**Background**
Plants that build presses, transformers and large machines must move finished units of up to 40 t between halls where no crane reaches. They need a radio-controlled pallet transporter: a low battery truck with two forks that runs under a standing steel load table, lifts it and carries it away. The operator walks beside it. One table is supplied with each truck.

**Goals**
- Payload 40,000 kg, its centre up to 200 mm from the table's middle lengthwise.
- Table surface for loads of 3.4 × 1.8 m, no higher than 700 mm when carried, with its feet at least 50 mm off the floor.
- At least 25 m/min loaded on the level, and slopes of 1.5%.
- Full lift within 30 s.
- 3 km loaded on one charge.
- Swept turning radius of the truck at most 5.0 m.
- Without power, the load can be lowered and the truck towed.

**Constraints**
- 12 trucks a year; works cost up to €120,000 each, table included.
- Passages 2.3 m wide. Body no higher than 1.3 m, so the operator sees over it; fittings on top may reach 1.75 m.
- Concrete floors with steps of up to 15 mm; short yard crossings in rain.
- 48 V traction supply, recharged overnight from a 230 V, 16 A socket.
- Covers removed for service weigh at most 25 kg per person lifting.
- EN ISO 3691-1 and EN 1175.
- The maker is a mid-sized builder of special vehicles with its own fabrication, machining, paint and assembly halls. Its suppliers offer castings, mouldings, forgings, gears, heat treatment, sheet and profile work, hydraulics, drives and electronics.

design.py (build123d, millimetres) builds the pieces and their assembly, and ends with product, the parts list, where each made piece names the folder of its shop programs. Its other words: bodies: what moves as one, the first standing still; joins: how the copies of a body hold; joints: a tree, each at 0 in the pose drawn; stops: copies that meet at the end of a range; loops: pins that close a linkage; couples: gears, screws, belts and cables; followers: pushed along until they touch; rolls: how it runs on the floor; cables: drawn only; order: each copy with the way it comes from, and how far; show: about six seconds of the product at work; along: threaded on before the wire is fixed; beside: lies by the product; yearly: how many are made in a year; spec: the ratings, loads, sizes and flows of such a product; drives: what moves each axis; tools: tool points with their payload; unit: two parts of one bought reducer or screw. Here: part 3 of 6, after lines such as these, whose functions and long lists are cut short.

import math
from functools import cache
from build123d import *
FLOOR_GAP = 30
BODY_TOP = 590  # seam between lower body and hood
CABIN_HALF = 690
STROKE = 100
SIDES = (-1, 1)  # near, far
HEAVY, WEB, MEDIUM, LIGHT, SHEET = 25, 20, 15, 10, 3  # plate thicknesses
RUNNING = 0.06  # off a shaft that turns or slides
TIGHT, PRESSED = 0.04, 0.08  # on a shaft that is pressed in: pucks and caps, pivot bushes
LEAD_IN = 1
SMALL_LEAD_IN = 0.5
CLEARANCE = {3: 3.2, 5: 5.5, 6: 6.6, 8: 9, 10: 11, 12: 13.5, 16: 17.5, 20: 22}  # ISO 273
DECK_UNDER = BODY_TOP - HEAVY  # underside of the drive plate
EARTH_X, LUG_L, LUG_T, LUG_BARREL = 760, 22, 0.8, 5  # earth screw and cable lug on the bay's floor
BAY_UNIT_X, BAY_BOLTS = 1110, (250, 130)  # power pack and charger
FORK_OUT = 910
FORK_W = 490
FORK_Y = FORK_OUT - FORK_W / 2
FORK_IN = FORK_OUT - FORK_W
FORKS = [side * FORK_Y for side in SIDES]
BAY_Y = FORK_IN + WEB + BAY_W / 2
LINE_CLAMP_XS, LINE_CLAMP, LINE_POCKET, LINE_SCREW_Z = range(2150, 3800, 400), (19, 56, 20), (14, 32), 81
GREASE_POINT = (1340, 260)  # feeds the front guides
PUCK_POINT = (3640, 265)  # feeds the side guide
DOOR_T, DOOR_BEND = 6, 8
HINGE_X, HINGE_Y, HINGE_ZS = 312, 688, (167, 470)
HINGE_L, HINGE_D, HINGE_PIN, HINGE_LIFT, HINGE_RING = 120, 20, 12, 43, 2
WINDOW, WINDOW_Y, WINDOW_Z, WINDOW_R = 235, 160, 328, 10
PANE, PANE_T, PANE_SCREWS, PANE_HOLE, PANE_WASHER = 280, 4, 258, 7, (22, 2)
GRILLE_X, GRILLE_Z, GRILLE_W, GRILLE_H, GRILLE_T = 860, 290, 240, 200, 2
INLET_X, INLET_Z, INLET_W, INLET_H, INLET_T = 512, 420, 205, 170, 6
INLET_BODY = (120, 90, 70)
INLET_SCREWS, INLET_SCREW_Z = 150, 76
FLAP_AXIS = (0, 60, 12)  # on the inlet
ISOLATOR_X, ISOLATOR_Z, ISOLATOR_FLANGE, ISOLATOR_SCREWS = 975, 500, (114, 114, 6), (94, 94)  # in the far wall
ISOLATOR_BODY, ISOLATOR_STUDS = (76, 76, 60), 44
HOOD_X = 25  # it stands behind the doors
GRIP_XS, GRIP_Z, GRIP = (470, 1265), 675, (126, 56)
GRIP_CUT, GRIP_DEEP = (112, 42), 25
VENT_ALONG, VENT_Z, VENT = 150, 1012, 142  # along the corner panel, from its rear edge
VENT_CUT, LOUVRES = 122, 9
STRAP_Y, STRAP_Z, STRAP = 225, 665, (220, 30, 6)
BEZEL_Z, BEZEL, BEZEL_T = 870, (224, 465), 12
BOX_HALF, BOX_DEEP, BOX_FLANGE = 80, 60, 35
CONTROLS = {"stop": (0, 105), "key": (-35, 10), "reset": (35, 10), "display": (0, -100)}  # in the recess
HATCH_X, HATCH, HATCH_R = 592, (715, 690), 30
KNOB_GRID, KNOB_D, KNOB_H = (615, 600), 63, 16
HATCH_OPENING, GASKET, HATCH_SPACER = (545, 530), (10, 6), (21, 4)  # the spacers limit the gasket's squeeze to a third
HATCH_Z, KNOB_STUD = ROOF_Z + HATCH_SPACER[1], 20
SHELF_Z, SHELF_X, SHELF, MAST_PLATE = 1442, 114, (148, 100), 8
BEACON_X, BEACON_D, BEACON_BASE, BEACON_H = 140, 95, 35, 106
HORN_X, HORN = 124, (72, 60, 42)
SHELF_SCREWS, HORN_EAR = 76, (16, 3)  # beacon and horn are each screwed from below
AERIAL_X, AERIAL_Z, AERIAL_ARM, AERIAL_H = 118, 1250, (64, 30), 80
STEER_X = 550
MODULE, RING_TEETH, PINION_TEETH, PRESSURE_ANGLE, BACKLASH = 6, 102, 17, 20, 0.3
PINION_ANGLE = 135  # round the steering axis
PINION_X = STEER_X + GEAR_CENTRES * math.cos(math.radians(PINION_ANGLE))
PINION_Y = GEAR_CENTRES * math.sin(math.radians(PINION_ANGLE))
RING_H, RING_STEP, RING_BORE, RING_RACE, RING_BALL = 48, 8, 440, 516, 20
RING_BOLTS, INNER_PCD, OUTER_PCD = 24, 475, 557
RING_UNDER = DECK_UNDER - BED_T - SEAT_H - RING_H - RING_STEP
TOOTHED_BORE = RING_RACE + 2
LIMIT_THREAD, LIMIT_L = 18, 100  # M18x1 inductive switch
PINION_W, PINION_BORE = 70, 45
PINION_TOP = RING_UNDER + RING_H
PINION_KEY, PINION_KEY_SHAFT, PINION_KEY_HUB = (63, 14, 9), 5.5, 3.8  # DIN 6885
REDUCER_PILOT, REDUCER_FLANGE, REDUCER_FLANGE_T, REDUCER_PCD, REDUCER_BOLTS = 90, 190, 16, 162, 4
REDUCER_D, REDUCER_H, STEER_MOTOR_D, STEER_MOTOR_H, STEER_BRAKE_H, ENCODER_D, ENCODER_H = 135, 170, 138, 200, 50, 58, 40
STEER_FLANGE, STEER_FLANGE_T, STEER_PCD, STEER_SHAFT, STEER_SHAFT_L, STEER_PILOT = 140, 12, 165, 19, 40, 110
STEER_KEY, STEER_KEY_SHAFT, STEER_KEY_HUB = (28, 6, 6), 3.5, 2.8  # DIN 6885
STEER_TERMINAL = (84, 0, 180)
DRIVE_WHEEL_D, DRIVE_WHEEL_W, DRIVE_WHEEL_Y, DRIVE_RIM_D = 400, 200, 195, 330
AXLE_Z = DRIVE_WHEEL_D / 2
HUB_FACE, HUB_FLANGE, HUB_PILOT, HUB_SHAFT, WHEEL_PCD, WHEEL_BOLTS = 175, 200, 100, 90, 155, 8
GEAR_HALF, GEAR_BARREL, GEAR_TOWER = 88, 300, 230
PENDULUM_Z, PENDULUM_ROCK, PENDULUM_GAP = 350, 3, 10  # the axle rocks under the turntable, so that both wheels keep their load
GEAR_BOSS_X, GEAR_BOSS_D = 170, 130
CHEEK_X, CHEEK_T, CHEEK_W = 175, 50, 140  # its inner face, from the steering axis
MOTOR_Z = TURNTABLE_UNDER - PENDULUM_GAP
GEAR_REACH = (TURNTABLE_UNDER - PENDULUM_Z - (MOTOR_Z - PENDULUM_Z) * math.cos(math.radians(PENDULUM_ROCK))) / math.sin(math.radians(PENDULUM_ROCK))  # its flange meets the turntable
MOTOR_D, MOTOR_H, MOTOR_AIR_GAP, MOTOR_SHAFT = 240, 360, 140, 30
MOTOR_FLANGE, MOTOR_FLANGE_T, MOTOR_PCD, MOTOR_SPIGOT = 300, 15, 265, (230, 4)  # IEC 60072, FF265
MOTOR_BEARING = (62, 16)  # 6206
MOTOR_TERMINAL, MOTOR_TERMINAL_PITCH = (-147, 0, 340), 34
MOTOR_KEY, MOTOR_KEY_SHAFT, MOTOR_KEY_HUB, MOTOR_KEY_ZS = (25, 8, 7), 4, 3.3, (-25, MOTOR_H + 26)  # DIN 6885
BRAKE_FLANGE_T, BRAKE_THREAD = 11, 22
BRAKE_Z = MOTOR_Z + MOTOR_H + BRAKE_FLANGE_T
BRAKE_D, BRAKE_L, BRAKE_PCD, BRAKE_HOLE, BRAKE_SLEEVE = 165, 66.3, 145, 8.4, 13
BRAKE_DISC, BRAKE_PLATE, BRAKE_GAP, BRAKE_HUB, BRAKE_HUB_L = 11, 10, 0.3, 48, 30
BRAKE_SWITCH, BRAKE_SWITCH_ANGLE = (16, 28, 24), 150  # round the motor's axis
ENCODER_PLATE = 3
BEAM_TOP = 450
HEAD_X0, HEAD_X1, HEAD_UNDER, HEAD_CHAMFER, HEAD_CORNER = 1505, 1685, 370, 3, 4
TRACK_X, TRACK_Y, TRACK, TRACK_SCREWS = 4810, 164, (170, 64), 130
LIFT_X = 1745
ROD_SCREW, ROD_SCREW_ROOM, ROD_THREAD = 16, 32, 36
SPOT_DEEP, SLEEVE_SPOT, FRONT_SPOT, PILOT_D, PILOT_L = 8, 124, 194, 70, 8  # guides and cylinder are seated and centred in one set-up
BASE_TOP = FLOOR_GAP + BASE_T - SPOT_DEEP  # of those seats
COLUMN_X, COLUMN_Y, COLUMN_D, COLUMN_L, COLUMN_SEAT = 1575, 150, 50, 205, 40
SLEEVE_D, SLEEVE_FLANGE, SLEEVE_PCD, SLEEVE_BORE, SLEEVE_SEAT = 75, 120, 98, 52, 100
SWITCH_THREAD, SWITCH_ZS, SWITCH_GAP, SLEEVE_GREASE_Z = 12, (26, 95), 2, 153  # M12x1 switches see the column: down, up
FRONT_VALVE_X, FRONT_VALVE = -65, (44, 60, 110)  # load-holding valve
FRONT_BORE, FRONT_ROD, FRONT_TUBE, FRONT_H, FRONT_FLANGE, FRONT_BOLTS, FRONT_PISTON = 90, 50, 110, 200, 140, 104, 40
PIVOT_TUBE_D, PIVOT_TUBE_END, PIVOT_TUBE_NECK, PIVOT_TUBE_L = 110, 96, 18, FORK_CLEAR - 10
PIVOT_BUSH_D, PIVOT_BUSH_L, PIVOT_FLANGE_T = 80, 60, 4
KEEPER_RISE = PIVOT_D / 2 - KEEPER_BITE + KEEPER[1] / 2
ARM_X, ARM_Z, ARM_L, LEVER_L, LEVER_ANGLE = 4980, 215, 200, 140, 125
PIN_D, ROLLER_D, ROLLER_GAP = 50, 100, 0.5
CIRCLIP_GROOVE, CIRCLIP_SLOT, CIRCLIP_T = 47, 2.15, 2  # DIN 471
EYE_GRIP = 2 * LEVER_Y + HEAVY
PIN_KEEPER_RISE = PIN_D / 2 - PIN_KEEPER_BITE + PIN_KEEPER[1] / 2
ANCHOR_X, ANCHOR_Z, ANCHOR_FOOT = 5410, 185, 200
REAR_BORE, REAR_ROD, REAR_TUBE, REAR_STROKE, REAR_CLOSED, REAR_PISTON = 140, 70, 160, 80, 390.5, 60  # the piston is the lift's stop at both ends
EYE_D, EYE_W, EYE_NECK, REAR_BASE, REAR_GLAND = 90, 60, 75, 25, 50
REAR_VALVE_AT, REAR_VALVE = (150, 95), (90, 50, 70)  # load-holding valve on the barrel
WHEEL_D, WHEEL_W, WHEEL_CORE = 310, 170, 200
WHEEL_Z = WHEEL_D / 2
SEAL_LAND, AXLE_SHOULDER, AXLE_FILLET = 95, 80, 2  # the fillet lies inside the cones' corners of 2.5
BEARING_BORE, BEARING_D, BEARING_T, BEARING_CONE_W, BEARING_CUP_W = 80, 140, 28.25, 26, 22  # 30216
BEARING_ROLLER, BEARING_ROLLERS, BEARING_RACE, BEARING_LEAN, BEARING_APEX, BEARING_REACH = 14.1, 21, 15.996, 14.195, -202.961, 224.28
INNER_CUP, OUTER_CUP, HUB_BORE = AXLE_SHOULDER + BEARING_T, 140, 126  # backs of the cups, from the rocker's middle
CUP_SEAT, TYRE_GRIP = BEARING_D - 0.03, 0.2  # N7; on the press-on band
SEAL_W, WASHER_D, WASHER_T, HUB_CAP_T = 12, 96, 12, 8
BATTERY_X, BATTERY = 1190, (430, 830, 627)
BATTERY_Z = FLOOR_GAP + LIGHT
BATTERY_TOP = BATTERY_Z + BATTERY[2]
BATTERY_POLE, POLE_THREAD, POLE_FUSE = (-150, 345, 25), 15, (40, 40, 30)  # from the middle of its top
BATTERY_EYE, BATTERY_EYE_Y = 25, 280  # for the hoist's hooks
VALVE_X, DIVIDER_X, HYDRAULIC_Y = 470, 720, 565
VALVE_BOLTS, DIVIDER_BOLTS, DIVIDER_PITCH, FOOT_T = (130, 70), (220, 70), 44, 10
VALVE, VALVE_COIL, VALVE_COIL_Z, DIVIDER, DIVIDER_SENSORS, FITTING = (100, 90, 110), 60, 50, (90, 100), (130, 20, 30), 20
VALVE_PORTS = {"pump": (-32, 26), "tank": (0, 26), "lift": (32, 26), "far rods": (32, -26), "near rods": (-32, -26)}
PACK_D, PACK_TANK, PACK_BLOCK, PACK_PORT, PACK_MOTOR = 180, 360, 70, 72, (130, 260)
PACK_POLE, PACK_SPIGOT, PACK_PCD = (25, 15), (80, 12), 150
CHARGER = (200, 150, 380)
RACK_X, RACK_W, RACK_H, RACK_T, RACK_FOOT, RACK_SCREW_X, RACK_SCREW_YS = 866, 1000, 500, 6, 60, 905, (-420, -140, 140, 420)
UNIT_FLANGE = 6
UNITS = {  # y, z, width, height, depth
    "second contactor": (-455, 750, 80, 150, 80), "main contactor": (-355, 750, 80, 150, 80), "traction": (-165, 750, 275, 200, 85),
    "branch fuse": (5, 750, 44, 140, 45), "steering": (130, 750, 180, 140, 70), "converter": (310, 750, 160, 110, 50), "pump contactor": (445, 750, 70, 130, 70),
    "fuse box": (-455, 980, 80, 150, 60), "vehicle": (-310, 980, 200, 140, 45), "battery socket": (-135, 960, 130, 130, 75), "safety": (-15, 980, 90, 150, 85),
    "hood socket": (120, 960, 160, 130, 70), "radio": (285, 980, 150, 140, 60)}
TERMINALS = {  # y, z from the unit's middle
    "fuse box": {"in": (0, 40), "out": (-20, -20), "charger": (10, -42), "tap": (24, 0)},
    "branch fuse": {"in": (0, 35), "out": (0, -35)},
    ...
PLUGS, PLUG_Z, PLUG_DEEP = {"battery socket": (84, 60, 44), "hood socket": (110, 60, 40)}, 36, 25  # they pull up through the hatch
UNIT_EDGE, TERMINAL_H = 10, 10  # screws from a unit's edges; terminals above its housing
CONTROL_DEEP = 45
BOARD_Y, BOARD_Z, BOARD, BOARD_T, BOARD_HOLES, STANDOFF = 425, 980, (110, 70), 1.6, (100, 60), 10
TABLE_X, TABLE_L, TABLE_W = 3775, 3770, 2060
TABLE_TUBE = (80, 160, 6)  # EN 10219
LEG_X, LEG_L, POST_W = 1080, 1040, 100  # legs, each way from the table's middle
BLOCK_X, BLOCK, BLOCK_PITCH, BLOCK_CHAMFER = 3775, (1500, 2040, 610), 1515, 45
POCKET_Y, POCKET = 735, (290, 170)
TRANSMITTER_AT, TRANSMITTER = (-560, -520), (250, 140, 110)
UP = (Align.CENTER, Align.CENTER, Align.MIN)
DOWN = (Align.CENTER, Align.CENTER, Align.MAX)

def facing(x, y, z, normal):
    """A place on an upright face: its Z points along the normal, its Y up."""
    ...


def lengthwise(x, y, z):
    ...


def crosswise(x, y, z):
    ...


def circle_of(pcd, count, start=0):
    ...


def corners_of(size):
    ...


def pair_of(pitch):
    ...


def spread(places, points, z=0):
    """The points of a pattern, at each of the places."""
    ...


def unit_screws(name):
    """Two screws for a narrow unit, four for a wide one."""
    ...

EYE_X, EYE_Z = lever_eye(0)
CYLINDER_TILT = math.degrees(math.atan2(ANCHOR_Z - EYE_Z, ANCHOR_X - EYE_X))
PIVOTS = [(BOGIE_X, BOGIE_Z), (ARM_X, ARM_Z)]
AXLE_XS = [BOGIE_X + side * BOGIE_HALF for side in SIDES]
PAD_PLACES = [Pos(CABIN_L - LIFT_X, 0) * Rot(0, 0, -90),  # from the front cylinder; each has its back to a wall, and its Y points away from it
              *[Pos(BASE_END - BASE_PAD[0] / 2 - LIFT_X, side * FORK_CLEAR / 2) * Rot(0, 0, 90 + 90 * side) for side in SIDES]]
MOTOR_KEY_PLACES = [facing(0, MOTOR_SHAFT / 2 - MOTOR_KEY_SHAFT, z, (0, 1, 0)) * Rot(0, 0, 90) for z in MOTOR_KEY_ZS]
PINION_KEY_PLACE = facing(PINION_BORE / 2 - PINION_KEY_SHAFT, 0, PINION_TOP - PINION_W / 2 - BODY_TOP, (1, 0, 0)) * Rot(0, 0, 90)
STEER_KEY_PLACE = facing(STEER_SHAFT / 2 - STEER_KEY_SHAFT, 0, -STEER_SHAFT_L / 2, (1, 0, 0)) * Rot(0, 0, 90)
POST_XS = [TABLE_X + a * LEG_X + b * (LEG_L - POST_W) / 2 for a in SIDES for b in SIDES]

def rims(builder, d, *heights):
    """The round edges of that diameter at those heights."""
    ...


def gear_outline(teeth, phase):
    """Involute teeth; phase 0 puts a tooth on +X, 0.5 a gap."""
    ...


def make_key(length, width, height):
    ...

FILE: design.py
@cache
def make_bearing_cup():
    """30216; its back lies on z = 0."""
    slope = math.tan(math.radians(BEARING_RACE))
    with BuildPart() as cup:
        Cylinder(BEARING_D / 2, BEARING_CUP_W, align=UP)
        fillet(rims(cup, BEARING_D, 0), 2)
        Cone(0.04 - BEARING_APEX * slope, 0.04 + (BEARING_CUP_W - BEARING_APEX) * slope, BEARING_CUP_W, align=UP, mode=Mode.SUBTRACT)
    return cup.part


@cache
def make_bearing_cone():
    """30216: inner ring, rollers and cage."""
    taper = math.radians(BEARING_RACE - BEARING_LEAN)
    slope = math.tan(math.radians(BEARING_LEAN) - taper)
    length = 0.68 * BEARING_CONE_W
    low, high = BEARING_T - 0.87 * BEARING_CONE_W, BEARING_T - 0.19 * BEARING_CONE_W
    small, large = ((z - BEARING_APEX) * slope + 0.05 for z in (low, high))
    cage = (BEARING_BORE + BEARING_D) / 4 + 0.2 * BEARING_ROLLER
    flare = 0.41 * BEARING_CONE_W * math.tan(math.radians(BEARING_LEAN))
    rib, front = 0.12 * BEARING_ROLLER, BEARING_T - BEARING_CONE_W
    with BuildPart() as cone:
        with Locations((0, 0, (low + high) / 2)):
            Cone(cage - flare, cage + flare, 0.82 * BEARING_CONE_W)
            Cone(cage - flare - rib, cage + flare - rib, 0.82 * BEARING_CONE_W, mode=Mode.SUBTRACT)
        with Locations(*[Rot(0, 0, 360 * k / BEARING_ROLLERS) * Pos(0, 0, BEARING_APEX) * Rot(0, BEARING_LEAN, 0) * Pos(0, 0, BEARING_REACH) for k in range(BEARING_ROLLERS)]):
            Cone((BEARING_REACH - length / 2) * math.tan(taper), (BEARING_REACH + length / 2) * math.tan(taper), length)
        with BuildSketch(Plane.XZ):
            Polygon((BEARING_BORE / 2, front), (small + rib, front), (small + rib, low), (small, low), (large, high), (large + 3 * rib, high),
                    (large + 3 * rib, BEARING_T), (BEARING_BORE / 2, BEARING_T), align=None)
        revolve(axis=Axis.Z)
        fillet(rims(cone, BEARING_BORE, BEARING_T), 2.5)
    return cone.part


@cache
def make_wheel_seal():
    """DIN 3760 A, 95 x 140 x 12; the air side lies on z = 0."""
    lip, seat = SEAL_LAND / 2, BEARING_D / 2
    with BuildPart() as seal:
        with BuildSketch(Plane.XZ):
            Polygon((lip + 2.5, 0), (seat - 1, 0), (seat, 1), (seat, SEAL_W - 1), (seat - 1, SEAL_W), (seat - 4, SEAL_W), (seat - 4, 3.5),
                    (lip + 4, 3.5), (lip + 4, SEAL_W - 1), (lip + 2.5, SEAL_W - 1), (lip, 8.5), align=None)
        revolve(axis=Axis.Z)
    return seal.part


@cache
def make_load_tyre():
    with BuildPart() as tyre:
        Cylinder(WHEEL_D / 2, WHEEL_W, align=UP)
        chamfer(tyre.edges().filter_by(GeomType.CIRCLE), 3)
        Hole((WHEEL_CORE - TYRE_GRIP) / 2)
    return tyre.part


def hinge_barrel(side):
    length = (HINGE_L - HINGE_RING) / 2
    with BuildPart() as barrel:
        with Locations((0, 0, side * (HINGE_L - length) / 2)):
            Cylinder(HINGE_D / 2, length)
        fillet(rims(barrel, HINGE_D, side * HINGE_L / 2), 0.36 * HINGE_D)
    return barrel.part


def make_hinge_pin_half():
    with BuildPart() as half:
        add(hinge_barrel(-1))
        with Locations((0, 0, -HINGE_RING / 2)):
            Cylinder(HINGE_D / 2, HINGE_RING, align=UP)  # brass ring
            Cylinder(HINGE_PIN / 2, HINGE_LIFT, align=UP)
    return half.part


def make_hinge_socket_half():
    with BuildPart() as half:
        add(hinge_barrel(1))
        Cylinder(HINGE_PIN / 2 + 0.1, HINGE_LIFT + HINGE_RING, align=UP, mode=Mode.SUBTRACT)
    return half.part


# ---- Bought: drive and steering

def make_inner_ring():
    """Fixed ring of the slewing bearing with its row of balls; z = 0 is the toothed ring's underside."""
    with BuildPart() as ring:
        with Locations((0, 0, RING_STEP)):
            Cylinder(RING_RACE / 2 - 1, RING_H, align=UP)
        with Locations((0, 0, (RING_H + RING_STEP) / 2)):
            Torus(RING_RACE / 2, RING_BALL / 2)
        Hole(RING_BORE / 2)
        with Locations(*circle_of(INNER_PCD, RING_BOLTS)):
            Hole(16 / 2)
    return ring.part


def make_toothed_ring():
    with BuildPart() as ring:
        with BuildSketch():
            add(gear_outline(RING_TEETH, 0.5))
            Circle(TOOTHED_BORE / 2, mode=Mode.SUBTRACT)
            with Locations(*circle_of(OUTER_PCD, RING_BOLTS)):
                Circle(16 / 2, mode=Mode.SUBTRACT)
        extrude(amount=RING_H)
        with Locations((0, 0, (RING_H + RING_STEP) / 2)):
            Torus(RING_RACE / 2, RING_BALL / 2 + RUNNING, mode=Mode.SUBTRACT)
    return ring.part


def hub_shaft(play):
    """What turns inside the axle gear on one side, along Z from its middle: half shaft, side gear and bearing seat."""
    with BuildPart() as shaft:
        Cylinder(HUB_SHAFT / 2 + play, HUB_FACE, align=UP)
        with Locations((0, 0, GEAR_HALF / 2)):
            Cylinder(GEAR_TOWER / 2 + play, HEAVY + 2 * play)
        with Locations((0, 0, GEAR_HALF + WEB)):
            Cone(HUB_SHAFT / 2 + 14 + play, HUB_SHAFT / 2 + 22 + play, 30 + 2 * play)
    return shaft.part


def make_gear_case():
    """Origin on the axle. It rocks on two bushed bosses, and the ends of its motor flange are the stops."""
    top, pivot = MOTOR_Z - AXLE_Z, PENDULUM_Z - AXLE_Z
    sides = [facing(0, 0, 0, (0, side, 0)) for side in SIDES]
    with BuildPart() as case:
        with Locations(sides[0]):
            Cylinder(GEAR_BARREL / 2, 2 * GEAR_HALF)
            fillet(case.edges().filter_by(GeomType.CIRCLE), WEB)
            Cylinder(HUB_SHAFT - 5, 2 * (HUB_FACE - HEAVY - 2))
        with BuildSketch():
            RectangleRounded(GEAR_TOWER, 2 * GEAR_HALF - 4, 30)
        extrude(amount=top)
        with BuildSketch(Plane.XY.offset(top)):
            RectangleRounded(MOTOR_FLANGE, 2 * GEAR_REACH, 60)
        extrude(amount=-HEAVY)
        with BuildSketch(Plane.YZ):
            Polygon((-GEAR_HALF, AXLE_Z + 5), (GEAR_HALF, AXLE_Z + 5), (GEAR_REACH - 10, top - HEAVY), (10 - GEAR_REACH, top - HEAVY), align=None)
        extrude(amount=MEDIUM / 2, both=True)  # ribs
        with Locations(crosswise(0, 0, pivot)):
            Cylinder(GEAR_BOSS_D / 2, 2 * GEAR_BOSS_X)
        with Locations(*[facing(end * GEAR_BOSS_X, 0, pivot, (end, 0, 0)) for end in SIDES]):
            Cylinder(PIVOT_BUSH_D / 2, PIVOT_BUSH_L + 2, align=DOWN, mode=Mode.SUBTRACT)
        with Locations(*sides):
            add(hub_shaft(0.1), mode=Mode.SUBTRACT)
        with Locations((0, 0, top)):
            add(gear_input(0.1), mode=Mode.SUBTRACT)
            Cylinder(MOTOR_SPIGOT[0] / 2, MOTOR_SPIGOT[1] + 1, align=DOWN, mode=Mode.SUBTRACT)
            with Locations(*circle_of(MOTOR_PCD, 4, 45)):
                Cylinder(12 / 2, HEAVY, align=DOWN, mode=Mode.SUBTRACT)
    return case.part


def gear_input(play):
    """Input shaft, first stages and bevel pinion, down from the motor's face."""
    length = MOTOR_Z - AXLE_Z - HUB_SHAFT / 2 - 1
    with BuildPart() as shaft:
        Cylinder(HEAVY + play, length + play, align=DOWN)
        with Locations((0, 0, -100)):
            Cylinder(GEAR_HALF - WEB + play, 60 + 2 * play)
    return shaft.part


def make_gear_input():
    with BuildPart() as shaft:
        add(gear_input(0))
        Cylinder(MOTOR_SPIGOT[0] / 2, MOTOR_SPIGOT[1] + 1, align=DOWN, mode=Mode.SUBTRACT)
        Cylinder(MOTOR_SHAFT / 2, 52, align=DOWN, mode=Mode.SUBTRACT)
        Box(MOTOR_KEY[1], MOTOR_SHAFT / 2 + MOTOR_KEY_HUB, 52, align=(Align.CENTER, Align.MIN, Align.MAX), mode=Mode.SUBTRACT)
    return shaft.part

def make_gear_hub():
    with BuildPart() as hub:
        add(hub_shaft(0))
        Cylinder(HUB_SHAFT, 0.5, align=UP, mode=Mode.SUBTRACT)
        with Locations((0, 0, HUB_FACE)):
            Cylinder(HUB_FLANGE / 2, HEAVY, align=DOWN)
            Cylinder((HUB_PILOT - RUNNING) / 2, WEB, align=UP)
            with Locations(*circle_of(WHEEL_PCD, WHEEL_BOLTS)):
                Cylinder(16 / 2, HEAVY, align=DOWN, mode=Mode.SUBTRACT)
        chamfer(rims(hub, HUB_PILOT - RUNNING, HUB_FACE + WEB), LEAD_IN)
    return hub.part


def make_drive_rim():
    """Origin in the wheel's middle, +Z outward."""
    with BuildPart() as rim:
        Cylinder(DRIVE_RIM_D / 2, DRIVE_WHEEL_W)
        Hole(DRIVE_RIM_D / 2 - MEDIUM)
        with BuildSketch(Plane.XY.offset(HUB_FACE - DRIVE_WHEEL_Y)):
            Circle(DRIVE_RIM_D / 2 - 1)
            Circle(HUB_PILOT / 2, mode=Mode.SUBTRACT)
            with Locations(*circle_of(WHEEL_PCD, WHEEL_BOLTS)):
                Circle(CLEARANCE[16] / 2, mode=Mode.SUBTRACT)
        extrude(amount=WEB)
        chamfer(rims(rim, HUB_PILOT, HUB_FACE - DRIVE_WHEEL_Y), LEAD_IN)
    return rim.part


def make_drive_tyre():
    with BuildPart() as tyre:
        Cylinder(DRIVE_WHEEL_D / 2, DRIVE_WHEEL_W)
        fillet(tyre.edges().filter_by(GeomType.CIRCLE), 12)
        Hole(DRIVE_RIM_D / 2)
    return tyre.part


def make_motor_case():
    """Origin on the flange's face; the brake bolts to the upper end shield."""
    with BuildPart() as case:
        Cylinder(MOTOR_FLANGE / 2, MOTOR_FLANGE_T, align=UP)
        Cylinder((MOTOR_SPIGOT[0] - TIGHT) / 2, MOTOR_SPIGOT[1], align=DOWN)
        chamfer(rims(case, MOTOR_SPIGOT[0] - TIGHT, -MOTOR_SPIGOT[1]), LEAD_IN)
        Cylinder(MOTOR_D / 2, MOTOR_H, align=UP)
        with Locations(*[(0, 0, z) for z in range(50, 260, 18)]):
            Cylinder(MOTOR_D, 8, mode=Mode.SUBTRACT)  # cooling ribs
            Cylinder(MOTOR_D / 2 - 5, 8)
        with Locations((MOTOR_TERMINAL[0], 0, MOTOR_TERMINAL[2] - 12)):
            with Locations((10, 0)):
                Box(60, 3 * MOTOR_TERMINAL_PITCH, 60, align=DOWN)
            with GridLocations(0, MOTOR_TERMINAL_PITCH, 1, 3):
                Cylinder(8, 12, align=UP)
        with Locations((0, 0, MOTOR_H / 2)):
            Cylinder(MOTOR_D / 2 - LIGHT, MOTOR_H - 2 * HEAVY, mode=Mode.SUBTRACT)
            Cylinder(MOTOR_BEARING[0] / 2, MOTOR_H - 2 * (HEAVY - MOTOR_BEARING[1]), mode=Mode.SUBTRACT)  # bearing seats
        Hole(MOTOR_SHAFT / 2 + 0.5)
        with Locations(*circle_of(MOTOR_PCD, 4, 45)):
            Cylinder(CLEARANCE[12] / 2, MOTOR_FLANGE_T, align=UP, mode=Mode.SUBTRACT)
        with Locations(*[(x, y, MOTOR_H) for x, y in circle_of(BRAKE_PCD, 3, 90)]):
            Cylinder(8 / 2, BRAKE_THREAD, align=DOWN, mode=Mode.SUBTRACT)
    return case.part


def make_motor_bearing():
    with BuildPart() as bearing:
        Cylinder(MOTOR_BEARING[0] / 2, MOTOR_BEARING[1])
        Hole(MOTOR_SHAFT / 2)
        with Locations((0, 0, 9), (0, 0, -9)):
            Torus(23, 4, mode=Mode.SUBTRACT)  # sealed faces
    return bearing.part


def make_motor_stator():
    """Origin in its middle."""
    with BuildPart() as stator:
        Cylinder(MOTOR_D / 2 - WEB, MOTOR_H - 80)
        fillet(stator.edges().filter_by(GeomType.CIRCLE), 12)  # winding heads
        Cylinder(MOTOR_D / 2 - LIGHT, MOTOR_H - 140)
        Hole(MOTOR_AIR_GAP / 2 + 0.5)
    return stator.part


def make_motor_rotor():
    with BuildPart() as rotor:
        with Locations((0, 0, MOTOR_H / 2)):
            Cylinder(MOTOR_AIR_GAP / 2, MOTOR_H - 140)
            Cylinder(MOTOR_SHAFT / 2 + 3, MOTOR_H - 2 * HEAVY)
            Cylinder(MOTOR_SHAFT / 2, MOTOR_H + 100)
        with Locations((0, 0, MOTOR_H)):
            Cylinder(12 / 2, BRAKE_FLANGE_T + BRAKE_L + ENCODER_H - 10, align=UP)  # carries the encoder
        chamfer(rims(rotor, MOTOR_SHAFT, -50, MOTOR_H + 50), LEAD_IN)
        with Locations(*MOTOR_KEY_PLACES):
            add(make_key(*MOTOR_KEY), mode=Mode.SUBTRACT)
    return rotor.part


def make_brake_flange():
    """The disc's steel counter face, z = 0."""
    with BuildPart() as flange:
        Cylinder(BRAKE_D / 2, BRAKE_FLANGE_T, align=DOWN)
        Hole(BRAKE_HUB / 2 + 5)
        with Locations(*circle_of(BRAKE_PCD, 3, 90)):
            Hole(BRAKE_HOLE / 2)
    return flange.part


def make_brake_body():
    low = BRAKE_DISC + BRAKE_PLATE + BRAKE_GAP
    with BuildPart() as body:
        with Locations((0, 0, low)):
            Cylinder(BRAKE_D / 2, BRAKE_L - low, align=UP)
        chamfer(rims(body, BRAKE_D, BRAKE_L), 1.5)
        Hole(BRAKE_HUB / 2 + 0.5)
        with Locations(*circle_of(BRAKE_PCD, 3, 90)):
            Cylinder(BRAKE_SLEEVE / 2, low, align=UP)
            Hole(BRAKE_HOLE / 2)
    return body.part


def make_brake_lever():
    """The hand release: a bow on two pivots, and a handle that springs back when it is let go."""
    radius = BRAKE_D / 2 + 4
    with BuildPart() as lever:
        with BuildSketch(Plane.XY.offset(BRAKE_L / 2 + 10)):
            Circle(radius + 3)
            Circle(radius - 3, mode=Mode.SUBTRACT)
            with Locations((-8, 0)):
                Rectangle(BRAKE_D, 2 * BRAKE_D, align=(Align.MAX, Align.CENTER), mode=Mode.SUBTRACT)
        extrude(amount=8, both=True)
        with Locations(*[facing(0, side * BRAKE_D / 2, BRAKE_L / 2 + 10, (0, side, 0)) for side in SIDES]):
            Cylinder(5, 9, align=UP)
        with Locations((radius + 10, 0, BRAKE_L / 2 + 10)):
            Box(20, 16, 16)
            Cylinder(4, 90, align=UP)
            with Locations((0, 0, 90)):
                Sphere(12)
    return lever.part


def make_brake_switch():
    """On the magnet's side, along +X; it is closed only while the springs press the armature plate onto the disc."""
    with BuildPart() as switch:
        with Locations((BRAKE_D / 2 + BRAKE_SWITCH[0], 0, BRAKE_DISC + BRAKE_PLATE + BRAKE_GAP)):
            Box(2 * BRAKE_SWITCH[0], *BRAKE_SWITCH[1:], align=(Align.MAX, Align.CENTER, Align.MIN))
        Hole(BRAKE_D / 2)
    return switch.part


def make_brake_plate():
    with BuildPart() as plate:
        with BuildSketch(Plane.XY.offset(BRAKE_DISC)):
            Circle(BRAKE_D / 2 - 0.5)
            Circle(BRAKE_HUB / 2 + 0.5, mode=Mode.SUBTRACT)
            with Locations(*circle_of(BRAKE_PCD, 3, 90)):
                Circle(BRAKE_SLEEVE / 2 + 0.2, mode=Mode.SUBTRACT)
        extrude(amount=BRAKE_PLATE)
    return plate.part


def make_brake_disc():
    with BuildPart() as disc:
        Cylinder((BRAKE_PCD - BRAKE_SLEEVE) / 2 - 1, BRAKE_DISC, align=UP)
        Cylinder(BRAKE_HUB / 2, BRAKE_HUB_L, align=UP)
        Hole(MOTOR_SHAFT / 2)
        Box(MOTOR_KEY[1], MOTOR_SHAFT / 2 + MOTOR_KEY_HUB, BRAKE_HUB_L, align=(Align.CENTER, Align.MIN, Align.MIN), mode=Mode.SUBTRACT)
    return disc.part


def encoder_body():
    with BuildPart() as encoder:
        Cylinder(ENCODER_D / 2, ENCODER_H, align=UP)
        chamfer(rims(encoder, ENCODER_D, ENCODER_H), 2)
        Cylinder(7, ENCODER_H + 12, align=UP)  # M12 socket
        Cylinder(12 / 2 + RUNNING, ENCODER_H - 10, align=UP, mode=Mode.SUBTRACT)
    return encoder.part


def make_traction_encoder():
    with BuildPart() as encoder:
        with BuildSketch():
            Circle(BRAKE_D / 2)
            Circle(12, mode=Mode.SUBTRACT)
            with Locations(*circle_of(BRAKE_PCD, 3, 90)):
                Circle(CLEARANCE[8] / 2, mode=Mode.SUBTRACT)
        extrude(amount=ENCODER_PLATE)
        add(encoder_body())
    return encoder.part


def planet_carrier(play):
    """The reducer's output, from its flange's face."""
    with BuildPart() as carrier:
        with Locations((0, 0, WEB - play)):
            Cylinder(REDUCER_D / 2 - 12 + play, REDUCER_H / 2 + 2 * play, align=UP)
        with Locations((0, 0, PINION_TOP - BODY_TOP)):
            Cylinder(PINION_BORE / 2 + 6 + play, REDUCER_H / 2, align=UP)
    return carrier.part


def sun_shaft(play):
    """The reducer's input, down from the motor's face to the carrier."""
    length = REDUCER_H / 2 - WEB - 0.1
    with BuildPart() as shaft:
        Cylinder(STEER_SHAFT + play, length + play, align=DOWN)
        with Locations((0, 0, -length - play)):
            Cylinder(REDUCER_D / 2 - 12 + play, WEB + 2 * play, align=UP)
    return shaft.part


def steering_flange(hole):
    with BuildPart() as flange:
        with BuildSketch():
            RectangleRounded(STEER_FLANGE, STEER_FLANGE, 10)
            with Locations(*circle_of(STEER_PCD, 4, 45)):
                Circle(hole / 2, mode=Mode.SUBTRACT)
        extrude(amount=STEER_FLANGE_T)
    return flange.part


def make_steering_reducer():
    with BuildPart() as case:
        Cylinder((REDUCER_PILOT - RUNNING) / 2, HEAVY - 2, align=DOWN)
        chamfer(rims(case, REDUCER_PILOT - RUNNING, 2 - HEAVY), LEAD_IN)
        Cylinder(REDUCER_FLANGE / 2, REDUCER_FLANGE_T, align=UP)
        Cylinder(REDUCER_D / 2, REDUCER_H, align=UP)
        with Locations((0, 0, REDUCER_H - STEER_FLANGE_T)):
            add(steering_flange(10))
        add(planet_carrier(0.1), mode=Mode.SUBTRACT)
        with Locations((0, 0, REDUCER_H)):
            add(sun_shaft(0.1), mode=Mode.SUBTRACT)
            Cylinder(STEER_PILOT / 2, 4, align=DOWN, mode=Mode.SUBTRACT)
        Cylinder(PINION_BORE / 2 + 6.1, HEAVY, align=DOWN, mode=Mode.SUBTRACT)
        with Locations(*circle_of(REDUCER_PCD, REDUCER_BOLTS)):
            Cylinder(CLEARANCE[12] / 2, REDUCER_FLANGE_T, align=UP, mode=Mode.SUBTRACT)
    return case.part


def make_steering_shaft():
    end = PINION_TOP - PINION_W + 0.5 - BODY_TOP
    with BuildPart() as shaft:
        add(planet_carrier(0))
        Cylinder((PINION_BORE - TIGHT / 2) / 2, -end, align=DOWN)
        chamfer(rims(shaft, PINION_BORE - TIGHT / 2, end), LEAD_IN)
        with Locations(PINION_KEY_PLACE):
            add(make_key(*PINION_KEY), mode=Mode.SUBTRACT)
        with Locations((0, 0, end)):
            Cylinder(12 / 2, 28, align=UP, mode=Mode.SUBTRACT)
    return shaft.part


def make_steering_sun():
    with BuildPart() as sun:
        add(sun_shaft(0))
        Cylinder(STEER_PILOT / 2, 4, align=DOWN, mode=Mode.SUBTRACT)
        Cylinder(STEER_SHAFT / 2, STEER_SHAFT_L + 2, align=DOWN, mode=Mode.SUBTRACT)
        Box(STEER_SHAFT / 2 + STEER_KEY_HUB, STEER_KEY[1], STEER_SHAFT_L + 2, align=(Align.MIN, Align.CENTER, Align.MAX), mode=Mode.SUBTRACT)
    return sun.part


def steering_armature(play):
    """From the motor's face: rotor and shaft."""
    with BuildPart() as rotor:
        with Locations((0, 0, STEER_MOTOR_H / 2)):
            Cylinder(36 + play, STEER_MOTOR_H - 2 * HEAVY + 2 * play)
            Cylinder(STEER_SHAFT / 2 + play, STEER_MOTOR_H + 2 * STEER_SHAFT_L)
    return rotor.part


def make_steering_motor():
    with BuildPart() as motor:
        Cylinder(STEER_MOTOR_D / 2, STEER_MOTOR_H, align=UP)
        Cylinder((STEER_PILOT - RUNNING) / 2, 3.5, align=DOWN)
        chamfer(rims(motor, STEER_MOTOR_D, STEER_MOTOR_H) + rims(motor, STEER_PILOT - RUNNING, -3.5), LEAD_IN)
        add(steering_flange(CLEARANCE[10]))
        with Locations(STEER_TERMINAL):
            Box(40, 44, 60, align=DOWN)  # terminal box
        add(steering_armature(0.1), mode=Mode.SUBTRACT)
    return motor.part


def make_steering_rotor():
    with BuildPart() as rotor:
        add(steering_armature(0))
        chamfer(rims(rotor, STEER_SHAFT, -STEER_SHAFT_L), LEAD_IN)
        with Locations(STEER_KEY_PLACE):
            add(make_key(*STEER_KEY), mode=Mode.SUBTRACT)
    return rotor.part


def make_steering_brake():
    with BuildPart() as brake:
        Cylinder(STEER_MOTOR_D / 2 - 8, STEER_BRAKE_H, align=UP)
        chamfer(brake.edges().group_by(Axis.Z)[-1], 2)
        Hole(STEER_SHAFT / 2 + 0.1)
    return brake.part


def make_steering_encoder():
    return encoder_body()


def inductive_switch(d, length):
    """Its sensing face lies on z = 0."""
    with BuildPart() as switch:
        Cylinder(d / 2, length, align=UP)
        Cylinder(d / 2 - 2, length + 10, align=UP)  # M12 socket
        chamfer(rims(switch, d, 0), SMALL_LEAD_IN)
    return switch.part


def make_limit_switch():
    return inductive_switch(LIMIT_THREAD, LIMIT_L)


def make_lift_switch():
    return inductive_switch(SWITCH_THREAD, 25)


# ---- Bought: hydraulics

def make_front_barrel():
    with BuildPart() as barrel:
        with BuildSketch():
            RectangleRounded(FRONT_FLANGE, FRONT_FLANGE, 12)
            with Locations(*corners_of((FRONT_BOLTS, FRONT_BOLTS))):
                Circle(CLEARANCE[12] / 2, mode=Mode.SUBTRACT)
        extrude(amount=HEAVY)
        Cylinder(FRONT_TUBE / 2, FRONT_H, align=UP)
        chamfer(rims(barrel, FRONT_TUBE, FRONT_H), 3)
        Cylinder((PILOT_D - RUNNING) / 2, PILOT_L, align=DOWN)
        chamfer(rims(barrel, PILOT_D - RUNNING, -PILOT_L), LEAD_IN)
        with Locations((FRONT_VALVE_X, 0, HEAVY)):
            Box(*FRONT_VALVE, align=UP)
        with Locations((0, 0, HEAVY)):
            Cylinder(FRONT_BORE / 2, STROKE + FRONT_PISTON, align=UP, mode=Mode.SUBTRACT)
            Cylinder(FRONT_ROD / 2, FRONT_H, align=UP, mode=Mode.SUBTRACT)
    return barrel.part


def make_front_rod():
    """Origin on its end face."""
    length = HEAD_UNDER - STROKE - BASE_TOP - HEAVY
    with BuildPart() as rod:
        Cylinder((FRONT_ROD - RUNNING) / 2, length, align=DOWN)
        with Locations((0, 0, -length)):
            Cylinder((FRONT_BORE - RUNNING) / 2, FRONT_PISTON, align=UP)
        Cylinder(ROD_SCREW / 2, ROD_THREAD, align=DOWN, mode=Mode.SUBTRACT)
    return rod.part


def cylinder_eye():
    """The pin lies along Z, the neck along +X."""
    with BuildPart() as eye:
        with BuildSketch():
            Circle(EYE_D / 2)
            Rectangle(EYE_NECK, EYE_W, align=(Align.MIN, Align.CENTER))
            Circle(PIN_D / 2 + RUNNING, mode=Mode.SUBTRACT)
        extrude(amount=EYE_W / 2, both=True)
        chamfer(rims(eye, PIN_D + 2 * RUNNING, -EYE_W / 2, EYE_W / 2), LEAD_IN)
    return eye.part


def make_rear_barrel():
    """Origin on the anchor pin; the rod points to +X."""
    room = REAR_PISTON + REAR_STROKE
    with BuildPart() as barrel:
        with Locations(Plane.YZ.offset(EYE_NECK)):
            Cylinder(REAR_TUBE / 2, REAR_BASE + room + REAR_GLAND, align=UP)
        chamfer(barrel.edges().filter_by(GeomType.CIRCLE), 4)
        with Locations(REAR_VALVE_AT):
            Box(*REAR_VALVE)  # load-holding valve and stroke sensor's plug
        with Locations(Plane.YZ.offset(EYE_NECK + REAR_BASE)):
            Cylinder(REAR_BORE / 2, room, align=UP, mode=Mode.SUBTRACT)
            Cylinder(REAR_ROD / 2, room + REAR_GLAND, align=UP, mode=Mode.SUBTRACT)
        add(cylinder_eye())
    return barrel.part


def make_rear_rod():
    """Origin on the lever's pin; the piston lies at +X."""
    length = REAR_CLOSED - 2 * EYE_NECK - REAR_BASE
    with BuildPart() as rod:
        add(cylinder_eye())
        with Locations(Plane.YZ.offset(EYE_NECK)):
            Cylinder((REAR_ROD - RUNNING) / 2, length, align=UP)
        with Locations(Plane.YZ.offset(EYE_NECK + length)):
            Cylinder((REAR_BORE - RUNNING) / 2, REAR_PISTON, align=DOWN)
    return rod.part


def unit_foot(bolts):
    """The foot of a unit that four M8 screws hold."""
    with BuildPart() as foot:
        with BuildSketch():
            RectangleRounded(bolts[0] + 26, bolts[1] + 26, 8)
            with Locations(*corners_of(bolts)):
                Circle(CLEARANCE[8] / 2, mode=Mode.SUBTRACT)
        extrude(amount=FOOT_T)
    return foot.part


def make_oil_tank():
    """Tank, filter and gear pump of the power pack."""
    with BuildPart() as tank:
        add(unit_foot(BAY_BOLTS))
        Cylinder(PACK_D / 2, PACK_TANK, align=UP)
        with Locations((0, 0, PACK_TANK)):
            Box(PACK_D, PACK_D, PACK_BLOCK, align=UP)
        with Locations((0, 0, FOOT_T)):
            Cylinder(PACK_D / 2 - 2, PACK_TANK - FOOT_T, align=UP, mode=Mode.SUBTRACT)
        with Locations((0, 0, PACK_TANK)):
            Box(70, 60, 90, align=DOWN)  # pump
            Cylinder(20, PACK_TANK - 40, align=DOWN)  # suction filter
        with Locations(*[(-PACK_PORT, side * PACK_PORT, PACK_TANK + PACK_BLOCK) for side in SIDES]):
            Cylinder(11, FITTING, align=UP)
        with Locations((0, 0, PACK_TANK + PACK_BLOCK)):
            Cylinder(PACK_SPIGOT[0] / 2, PACK_SPIGOT[1], align=DOWN, mode=Mode.SUBTRACT)
            with Locations(*circle_of(PACK_PCD, 4)):
                Cylinder(8 / 2, 20, align=DOWN, mode=Mode.SUBTRACT)
    return tank.part


def make_pump_motor():
    with BuildPart() as motor:
        Cylinder(PACK_MOTOR[0] / 2, PACK_MOTOR[1], align=UP)
        fillet(motor.edges().group_by(Axis.Z)[-1], 10)
        Cylinder((PACK_SPIGOT[0] - RUNNING) / 2, PACK_SPIGOT[1] - 1, align=DOWN)
        Cylinder(PACK_PCD / 2 + 9, FOOT_T, align=UP)
        with Locations(*circle_of(PACK_PCD, 4)):
            Hole(CLEARANCE[8] / 2)
        with Locations(*[(0, side * PACK_POLE[0], PACK_MOTOR[1]) for side in SIDES]):
            Cylinder(8, PACK_POLE[1], align=UP)
    return motor.part


def make_valve_block():
    with BuildPart() as block:
        add(unit_foot(VALVE_BOLTS))
        Box(*VALVE, align=UP)
        with Locations(*[(x, y, VALVE[2]) for x, y in VALVE_PORTS.values()]):
            Cylinder(10, FITTING, align=UP)
        with Locations(*[facing(x, -VALVE[1] / 2, VALVE_COIL_Z, (0, -1, 0)) for x, _ in pair_of(VALVE[0] / 2)]):
            Cylinder(22, VALVE_COIL, align=UP)  # lift and lower coils
        with Locations(facing(0, -VALVE[1] / 2, VALVE[2] - 15, (0, -1, 0))):
            Cylinder(10, VALVE_COIL, align=UP)  # pressure sensor
        with Locations(crosswise(-VALVE[0] / 2, 0, VALVE_COIL_Z)):
            Cylinder(18, VALVE_COIL, align=UP)  # hand pump
        with Locations((12 - VALVE_COIL - VALVE[0] / 2, 0, VALVE_COIL_Z)):
            Cylinder(11, VALVE[2], align=UP)  # socket for its lever
    return block.part


def make_flow_divider():
    with BuildPart() as divider:
        add(unit_foot(DIVIDER_BOLTS))
        with GridLocations(DIVIDER_PITCH, 0, 4, 1):
            Box(DIVIDER_PITCH - 2, *DIVIDER, align=UP)
            with Locations((0, 0, DIVIDER[1])):
                Cylinder(10, FITTING, align=UP)
        with Locations((0, 0, DIVIDER[1] / 2)):
            Box(4 * DIVIDER_PITCH + WEB, DIVIDER[0] - WEB, DIVIDER[1] - WEB)
        with Locations((0, -DIVIDER[0] / 2, DIVIDER[1] / 2)):
            Box(*DIVIDER_SENSORS, align=(Align.CENTER, Align.MAX, Align.CENTER))  # a pressure sensor for each cylinder
    return divider.part


# ---- Bought: electrics

def make_battery_tray():
    with BuildPart() as tray:
        Box(*BATTERY, align=UP)
        with Locations((0, 0, 8)):
            Box(BATTERY[0] - 16, BATTERY[1] - 16, BATTERY[2], align=UP, mode=Mode.SUBTRACT)
        with Locations(*[crosswise(0, side * BATTERY_EYE_Y, BATTERY[2] - BATTERY_EYE) for side in SIDES]):
            Cylinder(BATTERY_EYE / 2, BATTERY[0], mode=Mode.SUBTRACT)
    return tray.part


def make_battery_cells():
    """24 cells with their valve caps and links, and the two end poles."""
    across, along, height = (BATTERY[0] - 16) / 4, (BATTERY[1] - 16) / 6, BATTERY[2] - 40
    with BuildPart() as cells:
        with Locations((0, 0, 8)):
            Box(4 * across, 6 * along, height - 40, align=UP)
            with GridLocations(across, along, 4, 6):
                Box(across - 4, along - 4, height, align=UP)
                with Locations((25, 0, height)):
                    Cylinder(14, 18, align=UP)
        with Locations((-20, 0, 8 + height)):
            with GridLocations(across, along, 4, 5):
                Box(20, along / 2, 14, align=UP)
        with Locations(*[(BATTERY_POLE[0], side * BATTERY_POLE[1], height) for side in SIDES]):
            Cylinder(12, 40 + BATTERY_POLE[2], align=UP)
        with Locations((*BATTERY_POLE[:2], BATTERY[2] + BATTERY_POLE[2])):
            Cylinder(10 / 2, POLE_THREAD + 3, align=DOWN, mode=Mode.SUBTRACT)
    return cells.part


def make_main_fuse():
    """Screwed straight onto the plus pole, so that no lead is unfused."""
    with BuildPart() as fuse:
        Box(*POLE_FUSE, align=UP)
        fillet(fuse.edges().filter_by(Axis.Z), 6)
        Cylinder(10 / 2, POLE_THREAD, align=DOWN)
    return fuse.part


def make_isolator():
    """Its flange lies on the wall; a blow on the mushroom opens it."""
    with BuildPart() as isolator:
        with Locations((0, 0, 30)):
            Cylinder(56 / 2, 22, align=UP)
        fillet(isolator.edges().group_by(Axis.Z)[-1], 12)
        Cylinder(12, 30, align=UP)
        with BuildSketch():
            RectangleRounded(*ISOLATOR_FLANGE[:2], 8)
            with Locations(*corners_of(ISOLATOR_SCREWS)):
                Circle(CLEARANCE[6] / 2, mode=Mode.SUBTRACT)
        extrude(amount=ISOLATOR_FLANGE[2])
        with BuildSketch():
            RectangleRounded(*ISOLATOR_BODY[:2], 10)
        extrude(amount=-ISOLATOR_BODY[2])
        with Locations(*pair_of(ISOLATOR_STUDS)):
            Cylinder(9, ISOLATOR_BODY[2] + TERMINAL_H, align=DOWN)
    return isolator.part


def make_charger():
    with BuildPart() as charger:
        add(unit_foot(BAY_BOLTS))
        Box(CHARGER[0], CHARGER[1] - 50, CHARGER[2], align=UP)
        with GridLocations(16, 0, 13, 1):
            Box(5, *CHARGER[1:], align=UP)  # fins
    return charger.part


def make_plate_unit(name):
    """A unit on the control plate: flange, housing, and its terminals."""
    _, _, width, height, depth = UNITS[name]
    with BuildPart() as unit:
        with BuildSketch():
            RectangleRounded(width, height, 5)
            with Locations(*unit_screws(name)):
                Circle(CLEARANCE[6] / 2, mode=Mode.SUBTRACT)
        extrude(amount=UNIT_FLANGE)
        with BuildSketch():
            RectangleRounded(width - 2, height - 4 * UNIT_EDGE, 6)
        extrude(amount=depth - TERMINAL_H)
        chamfer(unit.edges().group_by(Axis.Z)[-1], 3)
        with Locations(*[(-y, z) for y, z in TERMINALS[name].values()]):
            Cylinder(7, depth, align=UP)
        if name in PLUGS:
            with Locations((0, height / 2 - 2 * UNIT_EDGE, PLUG_Z)):
                Box(PLUGS[name][0] - 9.6, 2 * PLUG_DEEP, PLUGS[name][2] - 9.6, mode=Mode.SUBTRACT)
    return unit.part


def make_plug(name):
    """Drawn in its socket's axes; it is keyed, and has a handle on its front."""
    width, high, deep = PLUGS[name]
    top = UNITS[name][3] / 2 - 2 * UNIT_EDGE
    with BuildPart() as plug:
        with Locations((0, top + high / 2, PLUG_Z + deep / 2)):
            Box(width, 16, 36, align=UP)
            Box(width - 16, 16, 26, align=UP, mode=Mode.SUBTRACT)
        with Locations((0, top, PLUG_Z)):
            Box(width, high, deep, align=(Align.CENTER, Align.MIN, Align.CENTER))
            Box(width - 10, PLUG_DEEP - 1, deep - 10, align=(Align.CENTER, Align.MAX, Align.CENTER))
    return plug.part


def panel_barrel(deep):
    """The M22 barrel of a control, with its contacts."""
    with BuildPart() as barrel:
        Cylinder(22 / 2, 14, align=DOWN)
        Box(14, 14, deep, align=DOWN)
    return barrel.part


def make_stop_button():
    with BuildPart() as button:
        with Locations((0, 0, 20)):
            Cylinder(40 / 2, 19, align=UP)
        fillet(button.edges().group_by(Axis.Z)[-1], 9)
        Cylinder(29.5 / 2, 11, align=UP)
        Cylinder(9, 20, align=UP)
        add(panel_barrel(CONTROL_DEEP))
    return button.part


def make_key_switch():
    with BuildPart() as switch:
        Cylinder(29.5 / 2, 14, align=UP)
        chamfer(switch.edges().group_by(Axis.Z)[-1], 2)
        Box(2.5, 20, 36, align=UP)
        add(panel_barrel(CONTROL_DEEP))
    return switch.part


def make_reset_button():
    with BuildPart() as button:
        Cylinder(29.5 / 2, 10, align=UP)
        Cylinder(11, 13, align=UP)
        add(panel_barrel(CONTROL_DEEP))
    return button.part


def make_display():
    with BuildPart() as display:
        with BuildSketch():
            RectangleRounded(116, 96, 6)
        extrude(amount=18)
        with Locations((0, 0, 18)):
            Box(86, 64, 2, mode=Mode.SUBTRACT)
        add(panel_barrel(CONTROL_DEEP))
    return display.part


# ---- Bought: fittings outside

def make_inlet():
    with BuildPart() as inlet:
        with BuildSketch():
            RectangleRounded(INLET_W, INLET_H, 4)
            with Locations(*[(x, INLET_SCREW_Z) for x, _ in pair_of(INLET_SCREWS)]):
                Circle(CLEARANCE[6] / 2, mode=Mode.SUBTRACT)
        extrude(amount=INLET_T)
        with BuildSketch():
            RectangleRounded(*INLET_BODY[:2], 5)
        extrude(amount=-INLET_BODY[2])
        with Locations((0, 0, INLET_T)):
            Cylinder(30, 50, align=DOWN, mode=Mode.SUBTRACT)  # IEC 60309, 16 A
            with Locations(*[(x, y, -50) for x, y in circle_of(18, 3, 270)]):
                Cylinder(2.5, 30, align=UP)
        with Locations(*[(x, FLAP_AXIS[1], INLET_T) for x, _ in pair_of(INLET_W - 10)]):
            Box(10, 12, 12, align=UP)
        with Locations(Plane(origin=FLAP_AXIS, z_dir=(1, 0, 0))):
            Cylinder(2.6, INLET_W - 4, mode=Mode.SUBTRACT)
    return inlet.part


def make_inlet_flap():
    drop = FLAP_AXIS[1] + INLET_H / 2
    with BuildPart() as flap:
        with Locations(Plane(origin=FLAP_AXIS, z_dir=(1, 0, 0))):
            Cylinder(5.5, INLET_W - 21)
            Cylinder(2.5, INLET_W - 5)
        with Locations((0, -INLET_H / 2, INLET_T)):
            Box(INLET_W, drop - 12, 5, align=(Align.CENTER, Align.MIN, Align.MIN))
            Box(INLET_W - 21, drop, 5, align=(Align.CENTER, Align.MIN, Align.MIN))
    return flap.part


def clip_in(cut, deep):
    """The body behind a panel, with a barb on two sides."""
    with BuildPart() as body:
        with BuildSketch():
            RectangleRounded(cut[0] - 0.4, cut[1] - 0.4, 3)
        extrude(amount=-deep)
        with BuildSketch(Plane.YZ):
            Polygon((-cut[1] / 2 - 0.6, -SHEET), (-cut[1] / 2 + 1, -SHEET - 8), (cut[1] / 2 - 1, -SHEET - 8), (cut[1] / 2 + 0.6, -SHEET), align=None)
        extrude(amount=WEB, both=True)
    return body.part


def make_grip():
    with BuildPart() as grip:
        with BuildSketch():
            RectangleRounded(*GRIP, 5)
        extrude(amount=3)
        chamfer(grip.edges().group_by(Axis.Z)[-1], 1.5)
        add(clip_in(GRIP_CUT, GRIP_DEEP))
        with BuildSketch(Plane.XY.offset(2 - GRIP_DEEP)):
            RectangleRounded(GRIP_CUT[0] - 4, GRIP_CUT[1] - 4, 2)
        extrude(amount=GRIP_DEEP + 1, mode=Mode.SUBTRACT)
    return grip.part


def make_vent():
    opening = VENT_CUT - 5
    with BuildPart() as vent:
        with BuildSketch():
            RectangleRounded(VENT, VENT, 4)
        extrude(amount=6)
        chamfer(vent.edges().group_by(Axis.Z)[-1], 2)
        add(clip_in((VENT_CUT, VENT_CUT), 16))
        Box(opening, opening, 40, mode=Mode.SUBTRACT)
        with Locations(*[Location((0, (k - (LOUVRES - 1) / 2) * opening / LOUVRES, 0), (-40, 0, 0)) for k in range(LOUVRES)]):
            Box(opening + 1, 14, 2)
    return vent.part


def make_knob():
    with BuildPart() as knob:
        Cylinder(KNOB_D / 2, KNOB_H, align=UP)
        fillet(knob.edges().group_by(Axis.Z)[-1], 5)
        with PolarLocations(KNOB_D / 2 + 3, 8):
            Cylinder(6, KNOB_H, align=UP, mode=Mode.SUBTRACT)
        Cylinder(8 / 2, KNOB_STUD, align=DOWN)
    return knob.part


def make_beacon_base():
    with BuildPart() as base:
        Cylinder(BEACON_D / 2, BEACON_BASE, align=UP)
        chamfer(base.edges().group_by(Axis.Z)[0], 4)
        with Locations(*[(0, side * SHELF_SCREWS / 2) for side in SIDES]):
            Cylinder(6 / 2, 12, align=UP, mode=Mode.SUBTRACT)
    return base.part


def make_beacon_dome():
    with BuildPart() as dome:
        Cylinder(BEACON_D / 2 - 1, BEACON_H - BEACON_BASE, align=UP)
        fillet(dome.edges().group_by(Axis.Z)[-1], BEACON_D / 2 - 6)
    return dome.part


def make_horn():
    with BuildPart() as horn:
        Box(*HORN, align=DOWN)
        fillet(horn.edges().filter_by(Axis.Z), 6)
        with Locations(*[(0, side * HORN[1] / 2, -z) for side in SIDES for z in (20, 27, 34)]):
            Box(HORN[0] - 24, 6, 3, mode=Mode.SUBTRACT)  # sound slots
        with BuildSketch():
            SlotCenterToCenter(SHELF_SCREWS, HORN_EAR[0], rotation=90)
            with Locations(*[(0, side * SHELF_SCREWS / 2) for side in SIDES]):
                Circle(CLEARANCE[6] / 2, mode=Mode.SUBTRACT)
        extrude(amount=-HORN_EAR[1])
    return horn.part


def make_aerial():
    with BuildPart() as aerial:
        Cone(9, 4, 30, align=UP)
        Cylinder(3, AERIAL_H, align=UP)
        Cylinder(8 / 2, MAST_PLATE + 6, align=DOWN)
    return aerial.part


def make_grommet(hole, wall, bore, *ways):
    """The wall lies below z = 0."""
    with BuildPart() as grommet:
        Cylinder(hole / 2, wall, align=DOWN)
        with Locations((0, 0, 1), (0, 0, -wall - 1)):
            Cylinder(hole / 2 + 1.5, 2)
        with Locations(*ways or [(0, 0)]):
            Hole(bore / 2)
    return grommet.part


def make_hatch_gasket():
    """Foam tape round the opening, drawn unsqueezed; z = 0 is stuck to the hatch."""
    with BuildPart() as gasket:
        with BuildSketch():
            for out, mode in ((5 + GASKET[0], Mode.ADD), (5, Mode.SUBTRACT)):
                RectangleRounded(HATCH_OPENING[0] + 2 * out, HATCH_OPENING[1] + 2 * out, HATCH_R + out, mode=mode)
        extrude(amount=-GASKET[1])
    return gasket.part


def make_transmitter():
    with BuildPart() as case:
        Box(*TRANSMITTER, align=UP)
        chamfer(case.edges().group_by(Axis.Z)[0], 20)
        fillet(case.edges().filter_by(Axis.Z), 16)
    return case.part


def make_transmitter_controls():
    """Desk, guard rail, two joysticks and the stop button."""
    length, width, _ = TRANSMITTER
    with BuildPart() as desk:
        with BuildSketch():
            RectangleRounded(length - 10, width - 10, 14)
        extrude(amount=6)
        with BuildSketch(Plane.XY.offset(60)):
            RectangleRounded(length - 10, width - 10, 14)
            RectangleRounded(length - 30, width - 30, 6, mode=Mode.SUBTRACT)
        extrude(amount=10)
        with Locations(*corners_of((length - 50, width - 20))):
            Cylinder(4.5, 62, align=UP)
        with Locations(*pair_of(length / 2)):
            Cone(22, 6, 30, align=UP)
            Cylinder(8, 62, align=UP)
        Cylinder(16, 28, align=UP)
    return desk.part


@cache
def make_block():
    with BuildPart() as block:
        Box(*BLOCK, align=UP)
        chamfer(block.edges(), BLOCK_CHAMFER)
        with Locations(*[(0, side * POCKET_Y) for side in SIDES]):
            Box(BLOCK[0], *POCKET, align=UP, mode=Mode.SUBTRACT)
        with Locations(Location((0, 0, BLOCK[2] + 10), (0, 90, 0))):
            Torus(42, 9)  # lifting eye
    return block.part


# ---- Where the pieces stand; near side first

def outward(x, y, z, side):
    return facing(x, side * y, z, (0, side, 0))


def both_ways(x, z, offset):
    """In each fork, so far to each side of its middle, facing away from it."""
    return [facing(x, y + side * offset, z, (0, side, 0)) for y in FORKS for side in SIDES]


OVER = Rot(180, 0, 0)
GRILLES = [outward(GRILLE_X, CABIN_HALF, GRILLE_Z, side) for side in SIDES]
PUCKS = both_ways(*PUCK_POINT, FORK_W / 2)
CAPS = PUCKS + [outward(GREASE_POINT[0], FORK_OUT, GREASE_POINT[1], side) for side in SIDES]
PENDULUM_ENDS = [facing(STEER_X + end * (CHEEK_X + CHEEK_T), 0, PENDULUM_Z, (end, 0, 0)) for end in SIDES]
PIVOT_ENDS = [facing(x, side * FORK_IN, z, (0, -side, 0)) for side in SIDES for x, z in PIVOTS]
KEEPERS = spread(PIVOT_ENDS + PENDULUM_ENDS, [(0, KEEPER_RISE)])
LEVER_ENDS, ANCHOR_ENDS = ([Plane(origin=(x, side * (FORK_Y - EYE_GRIP / 2), z), x_dir=Vector(toward).cross(Vector(0, -side, 0)), z_dir=(0, -side, 0)).location for side in SIDES]
                           for x, z, toward in ((EYE_X, EYE_Z, (ARM_X - EYE_X, 0, ARM_Z - EYE_Z)), (ANCHOR_X, ANCHOR_Z, (1, 0, 0))))
PIN_KEEPERS = spread(LEVER_ENDS + ANCHOR_ENDS, [(0, PIN_KEEPER_RISE)])
DISTRIBUTORS = [facing(GREASE_POINT[0], side * (FORK_OUT - WEB), GREASE_POINT[1], (0, -side, 0)) for side in SIDES]
TUBES = [lengthwise(x, y, z) for y in FORKS for x, z in PIVOTS]
BUSHES = ([at * Rot(90 + 90 * side, 0, 0) * Pos(0, 0, PIVOT_TUBE_L / 2) for at in TUBES for side in SIDES]
          + [facing(STEER_X + end * GEAR_BOSS_X, 0, PENDULUM_Z, (end, 0, 0)) for end in SIDES])
LINE_CLAMPS = [facing(x, side * (FORK_IN + WEB), LINE_SCREW_Z, (side, 0, 0)) for side in SIDES for x in LINE_CLAMP_XS]
HINGES = [Pos(HINGE_X, side * HINGE_Y, z) for side in SIDES for z in HINGE_ZS]

PANES = [facing(DOOR_T + PANE_T, side * WINDOW_Y, WINDOW_Z, (1, 0, 0)) for side in SIDES]
INLET = lengthwise(INLET_X, -CABIN_HALF, INLET_Z)
ISOLATOR = outward(ISOLATOR_X, CABIN_HALF, ISOLATOR_Z, 1)
NOSE = crosswise(HOOD_X, 0, BEZEL_Z)
STRAPS = [crosswise(HOOD_X, side * STRAP_Y, STRAP_Z) for side in SIDES]
DESK = {name: NOSE * Pos(x, y, -BOX_DEEP) for name, (x, y) in CONTROLS.items()}
RING = Pos(STEER_X, 0, RING_UNDER)
MOTOR = Pos(STEER_X, 0, MOTOR_Z)
BRAKE = Pos(STEER_X, 0, BRAKE_Z)
BRAKE_SWITCH_PLACE = BRAKE * Rot(0, 0, BRAKE_SWITCH_ANGLE)
DRIVE_WHEELS = [outward(STEER_X, DRIVE_WHEEL_Y, AXLE_Z, side) for side in SIDES]
REDUCER = Pos(PINION_X, PINION_Y, BODY_TOP) * Rot(0, 0, PINION_ANGLE - 180)
PINION_UNDER = PINION_TOP - PINION_W - BODY_TOP
STEER_MOTOR = REDUCER * Pos(0, 0, REDUCER_H) * Rot(0, 0, 90)
LIFTS = [Pos(LIFT_X, y, 0) for y in FORKS]
BASE_PADS = [lift * Pos(0, 0, FLOOR_GAP) * pad for lift in LIFTS for pad in PAD_PLACES]
COLUMNS = [Pos(COLUMN_X, y + side * COLUMN_Y, 0) for y in FORKS for side in SIDES]
SWITCHES = [column * crosswise(-COLUMN_D / 2 - SWITCH_GAP, 0, BASE_TOP + z) for column, z in zip(COLUMNS, SWITCH_ZS + SWITCH_ZS[::-1])]
SLEEVE_FITTINGS = [column * crosswise(-SLEEVE_D / 2, 0, BASE_TOP + SLEEVE_GREASE_Z) for column in COLUMNS]
TRACKS = [Pos(TRACK_X, y + side * TRACK_Y, 0) for y in FORKS for side in SIDES]
BARRELS = [facing(ANCHOR_X, y, ANCHOR_Z, (0, 1, 0)) * Rot(0, 0, -CYLINDER_TILT) for y in FORKS]
CLIP_PLAY = (CIRCLIP_SLOT - CIRCLIP_T) / 2
AXLES = [lengthwise(x, y, WHEEL_Z) for y in FORKS for x in AXLE_XS]
WHEELS = [facing(x, y, WHEEL_Z, (0, side, 0)) for y in FORKS for x in AXLE_XS for side in SIDES]
BEARINGS = [wheel * seat for wheel in WHEELS for seat in (Pos(0, 0, INNER_CUP) * OVER, Pos(0, 0, OUTER_CUP))]
POLES = [Vector(BATTERY_X + BATTERY_POLE[0], side * BATTERY_POLE[1], BATTERY_TOP + BATTERY_POLE[2]) for side in SIDES]  # minus, plus
CLAMPS = [Pos(BATTERY_X, side * (FORK_IN + WEB / 2), DECK_UNDER) * Rot(0, 0, 90 - 90 * side) for side in SIDES]
CHARGER_BAY, PACK_BAY = (Pos(BAY_UNIT_X, side * BAY_Y, BATTERY_Z) for side in SIDES)
EARTH = Pos(EARTH_X, -BAY_Y, BATTERY_Z)
PACK_TOP = PACK_BAY * Pos(0, 0, PACK_TANK + PACK_BLOCK)
VALVES = Pos(VALVE_X, HYDRAULIC_Y, BODY_TOP)
DIVIDERS = Pos(DIVIDER_X, HYDRAULIC_Y, BODY_TOP)
RACK = {name: crosswise(RACK_X, y, z) for name, (y, z, *_) in UNITS.items()}
BOARD_SEAT = crosswise(RACK_X, BOARD_Y, BOARD_Z)
TABLE = Pos(TABLE_X, 0, BEAM_TOP + TABLE_TUBE[1] / 2)
JOIST_XS = sorted(POST_XS + [TABLE_X + k * LEG_X for k in (-1, 0, 1)])
LEGS = [(TABLE_X + end * LEG_X, side) for side in SIDES for end in SIDES]
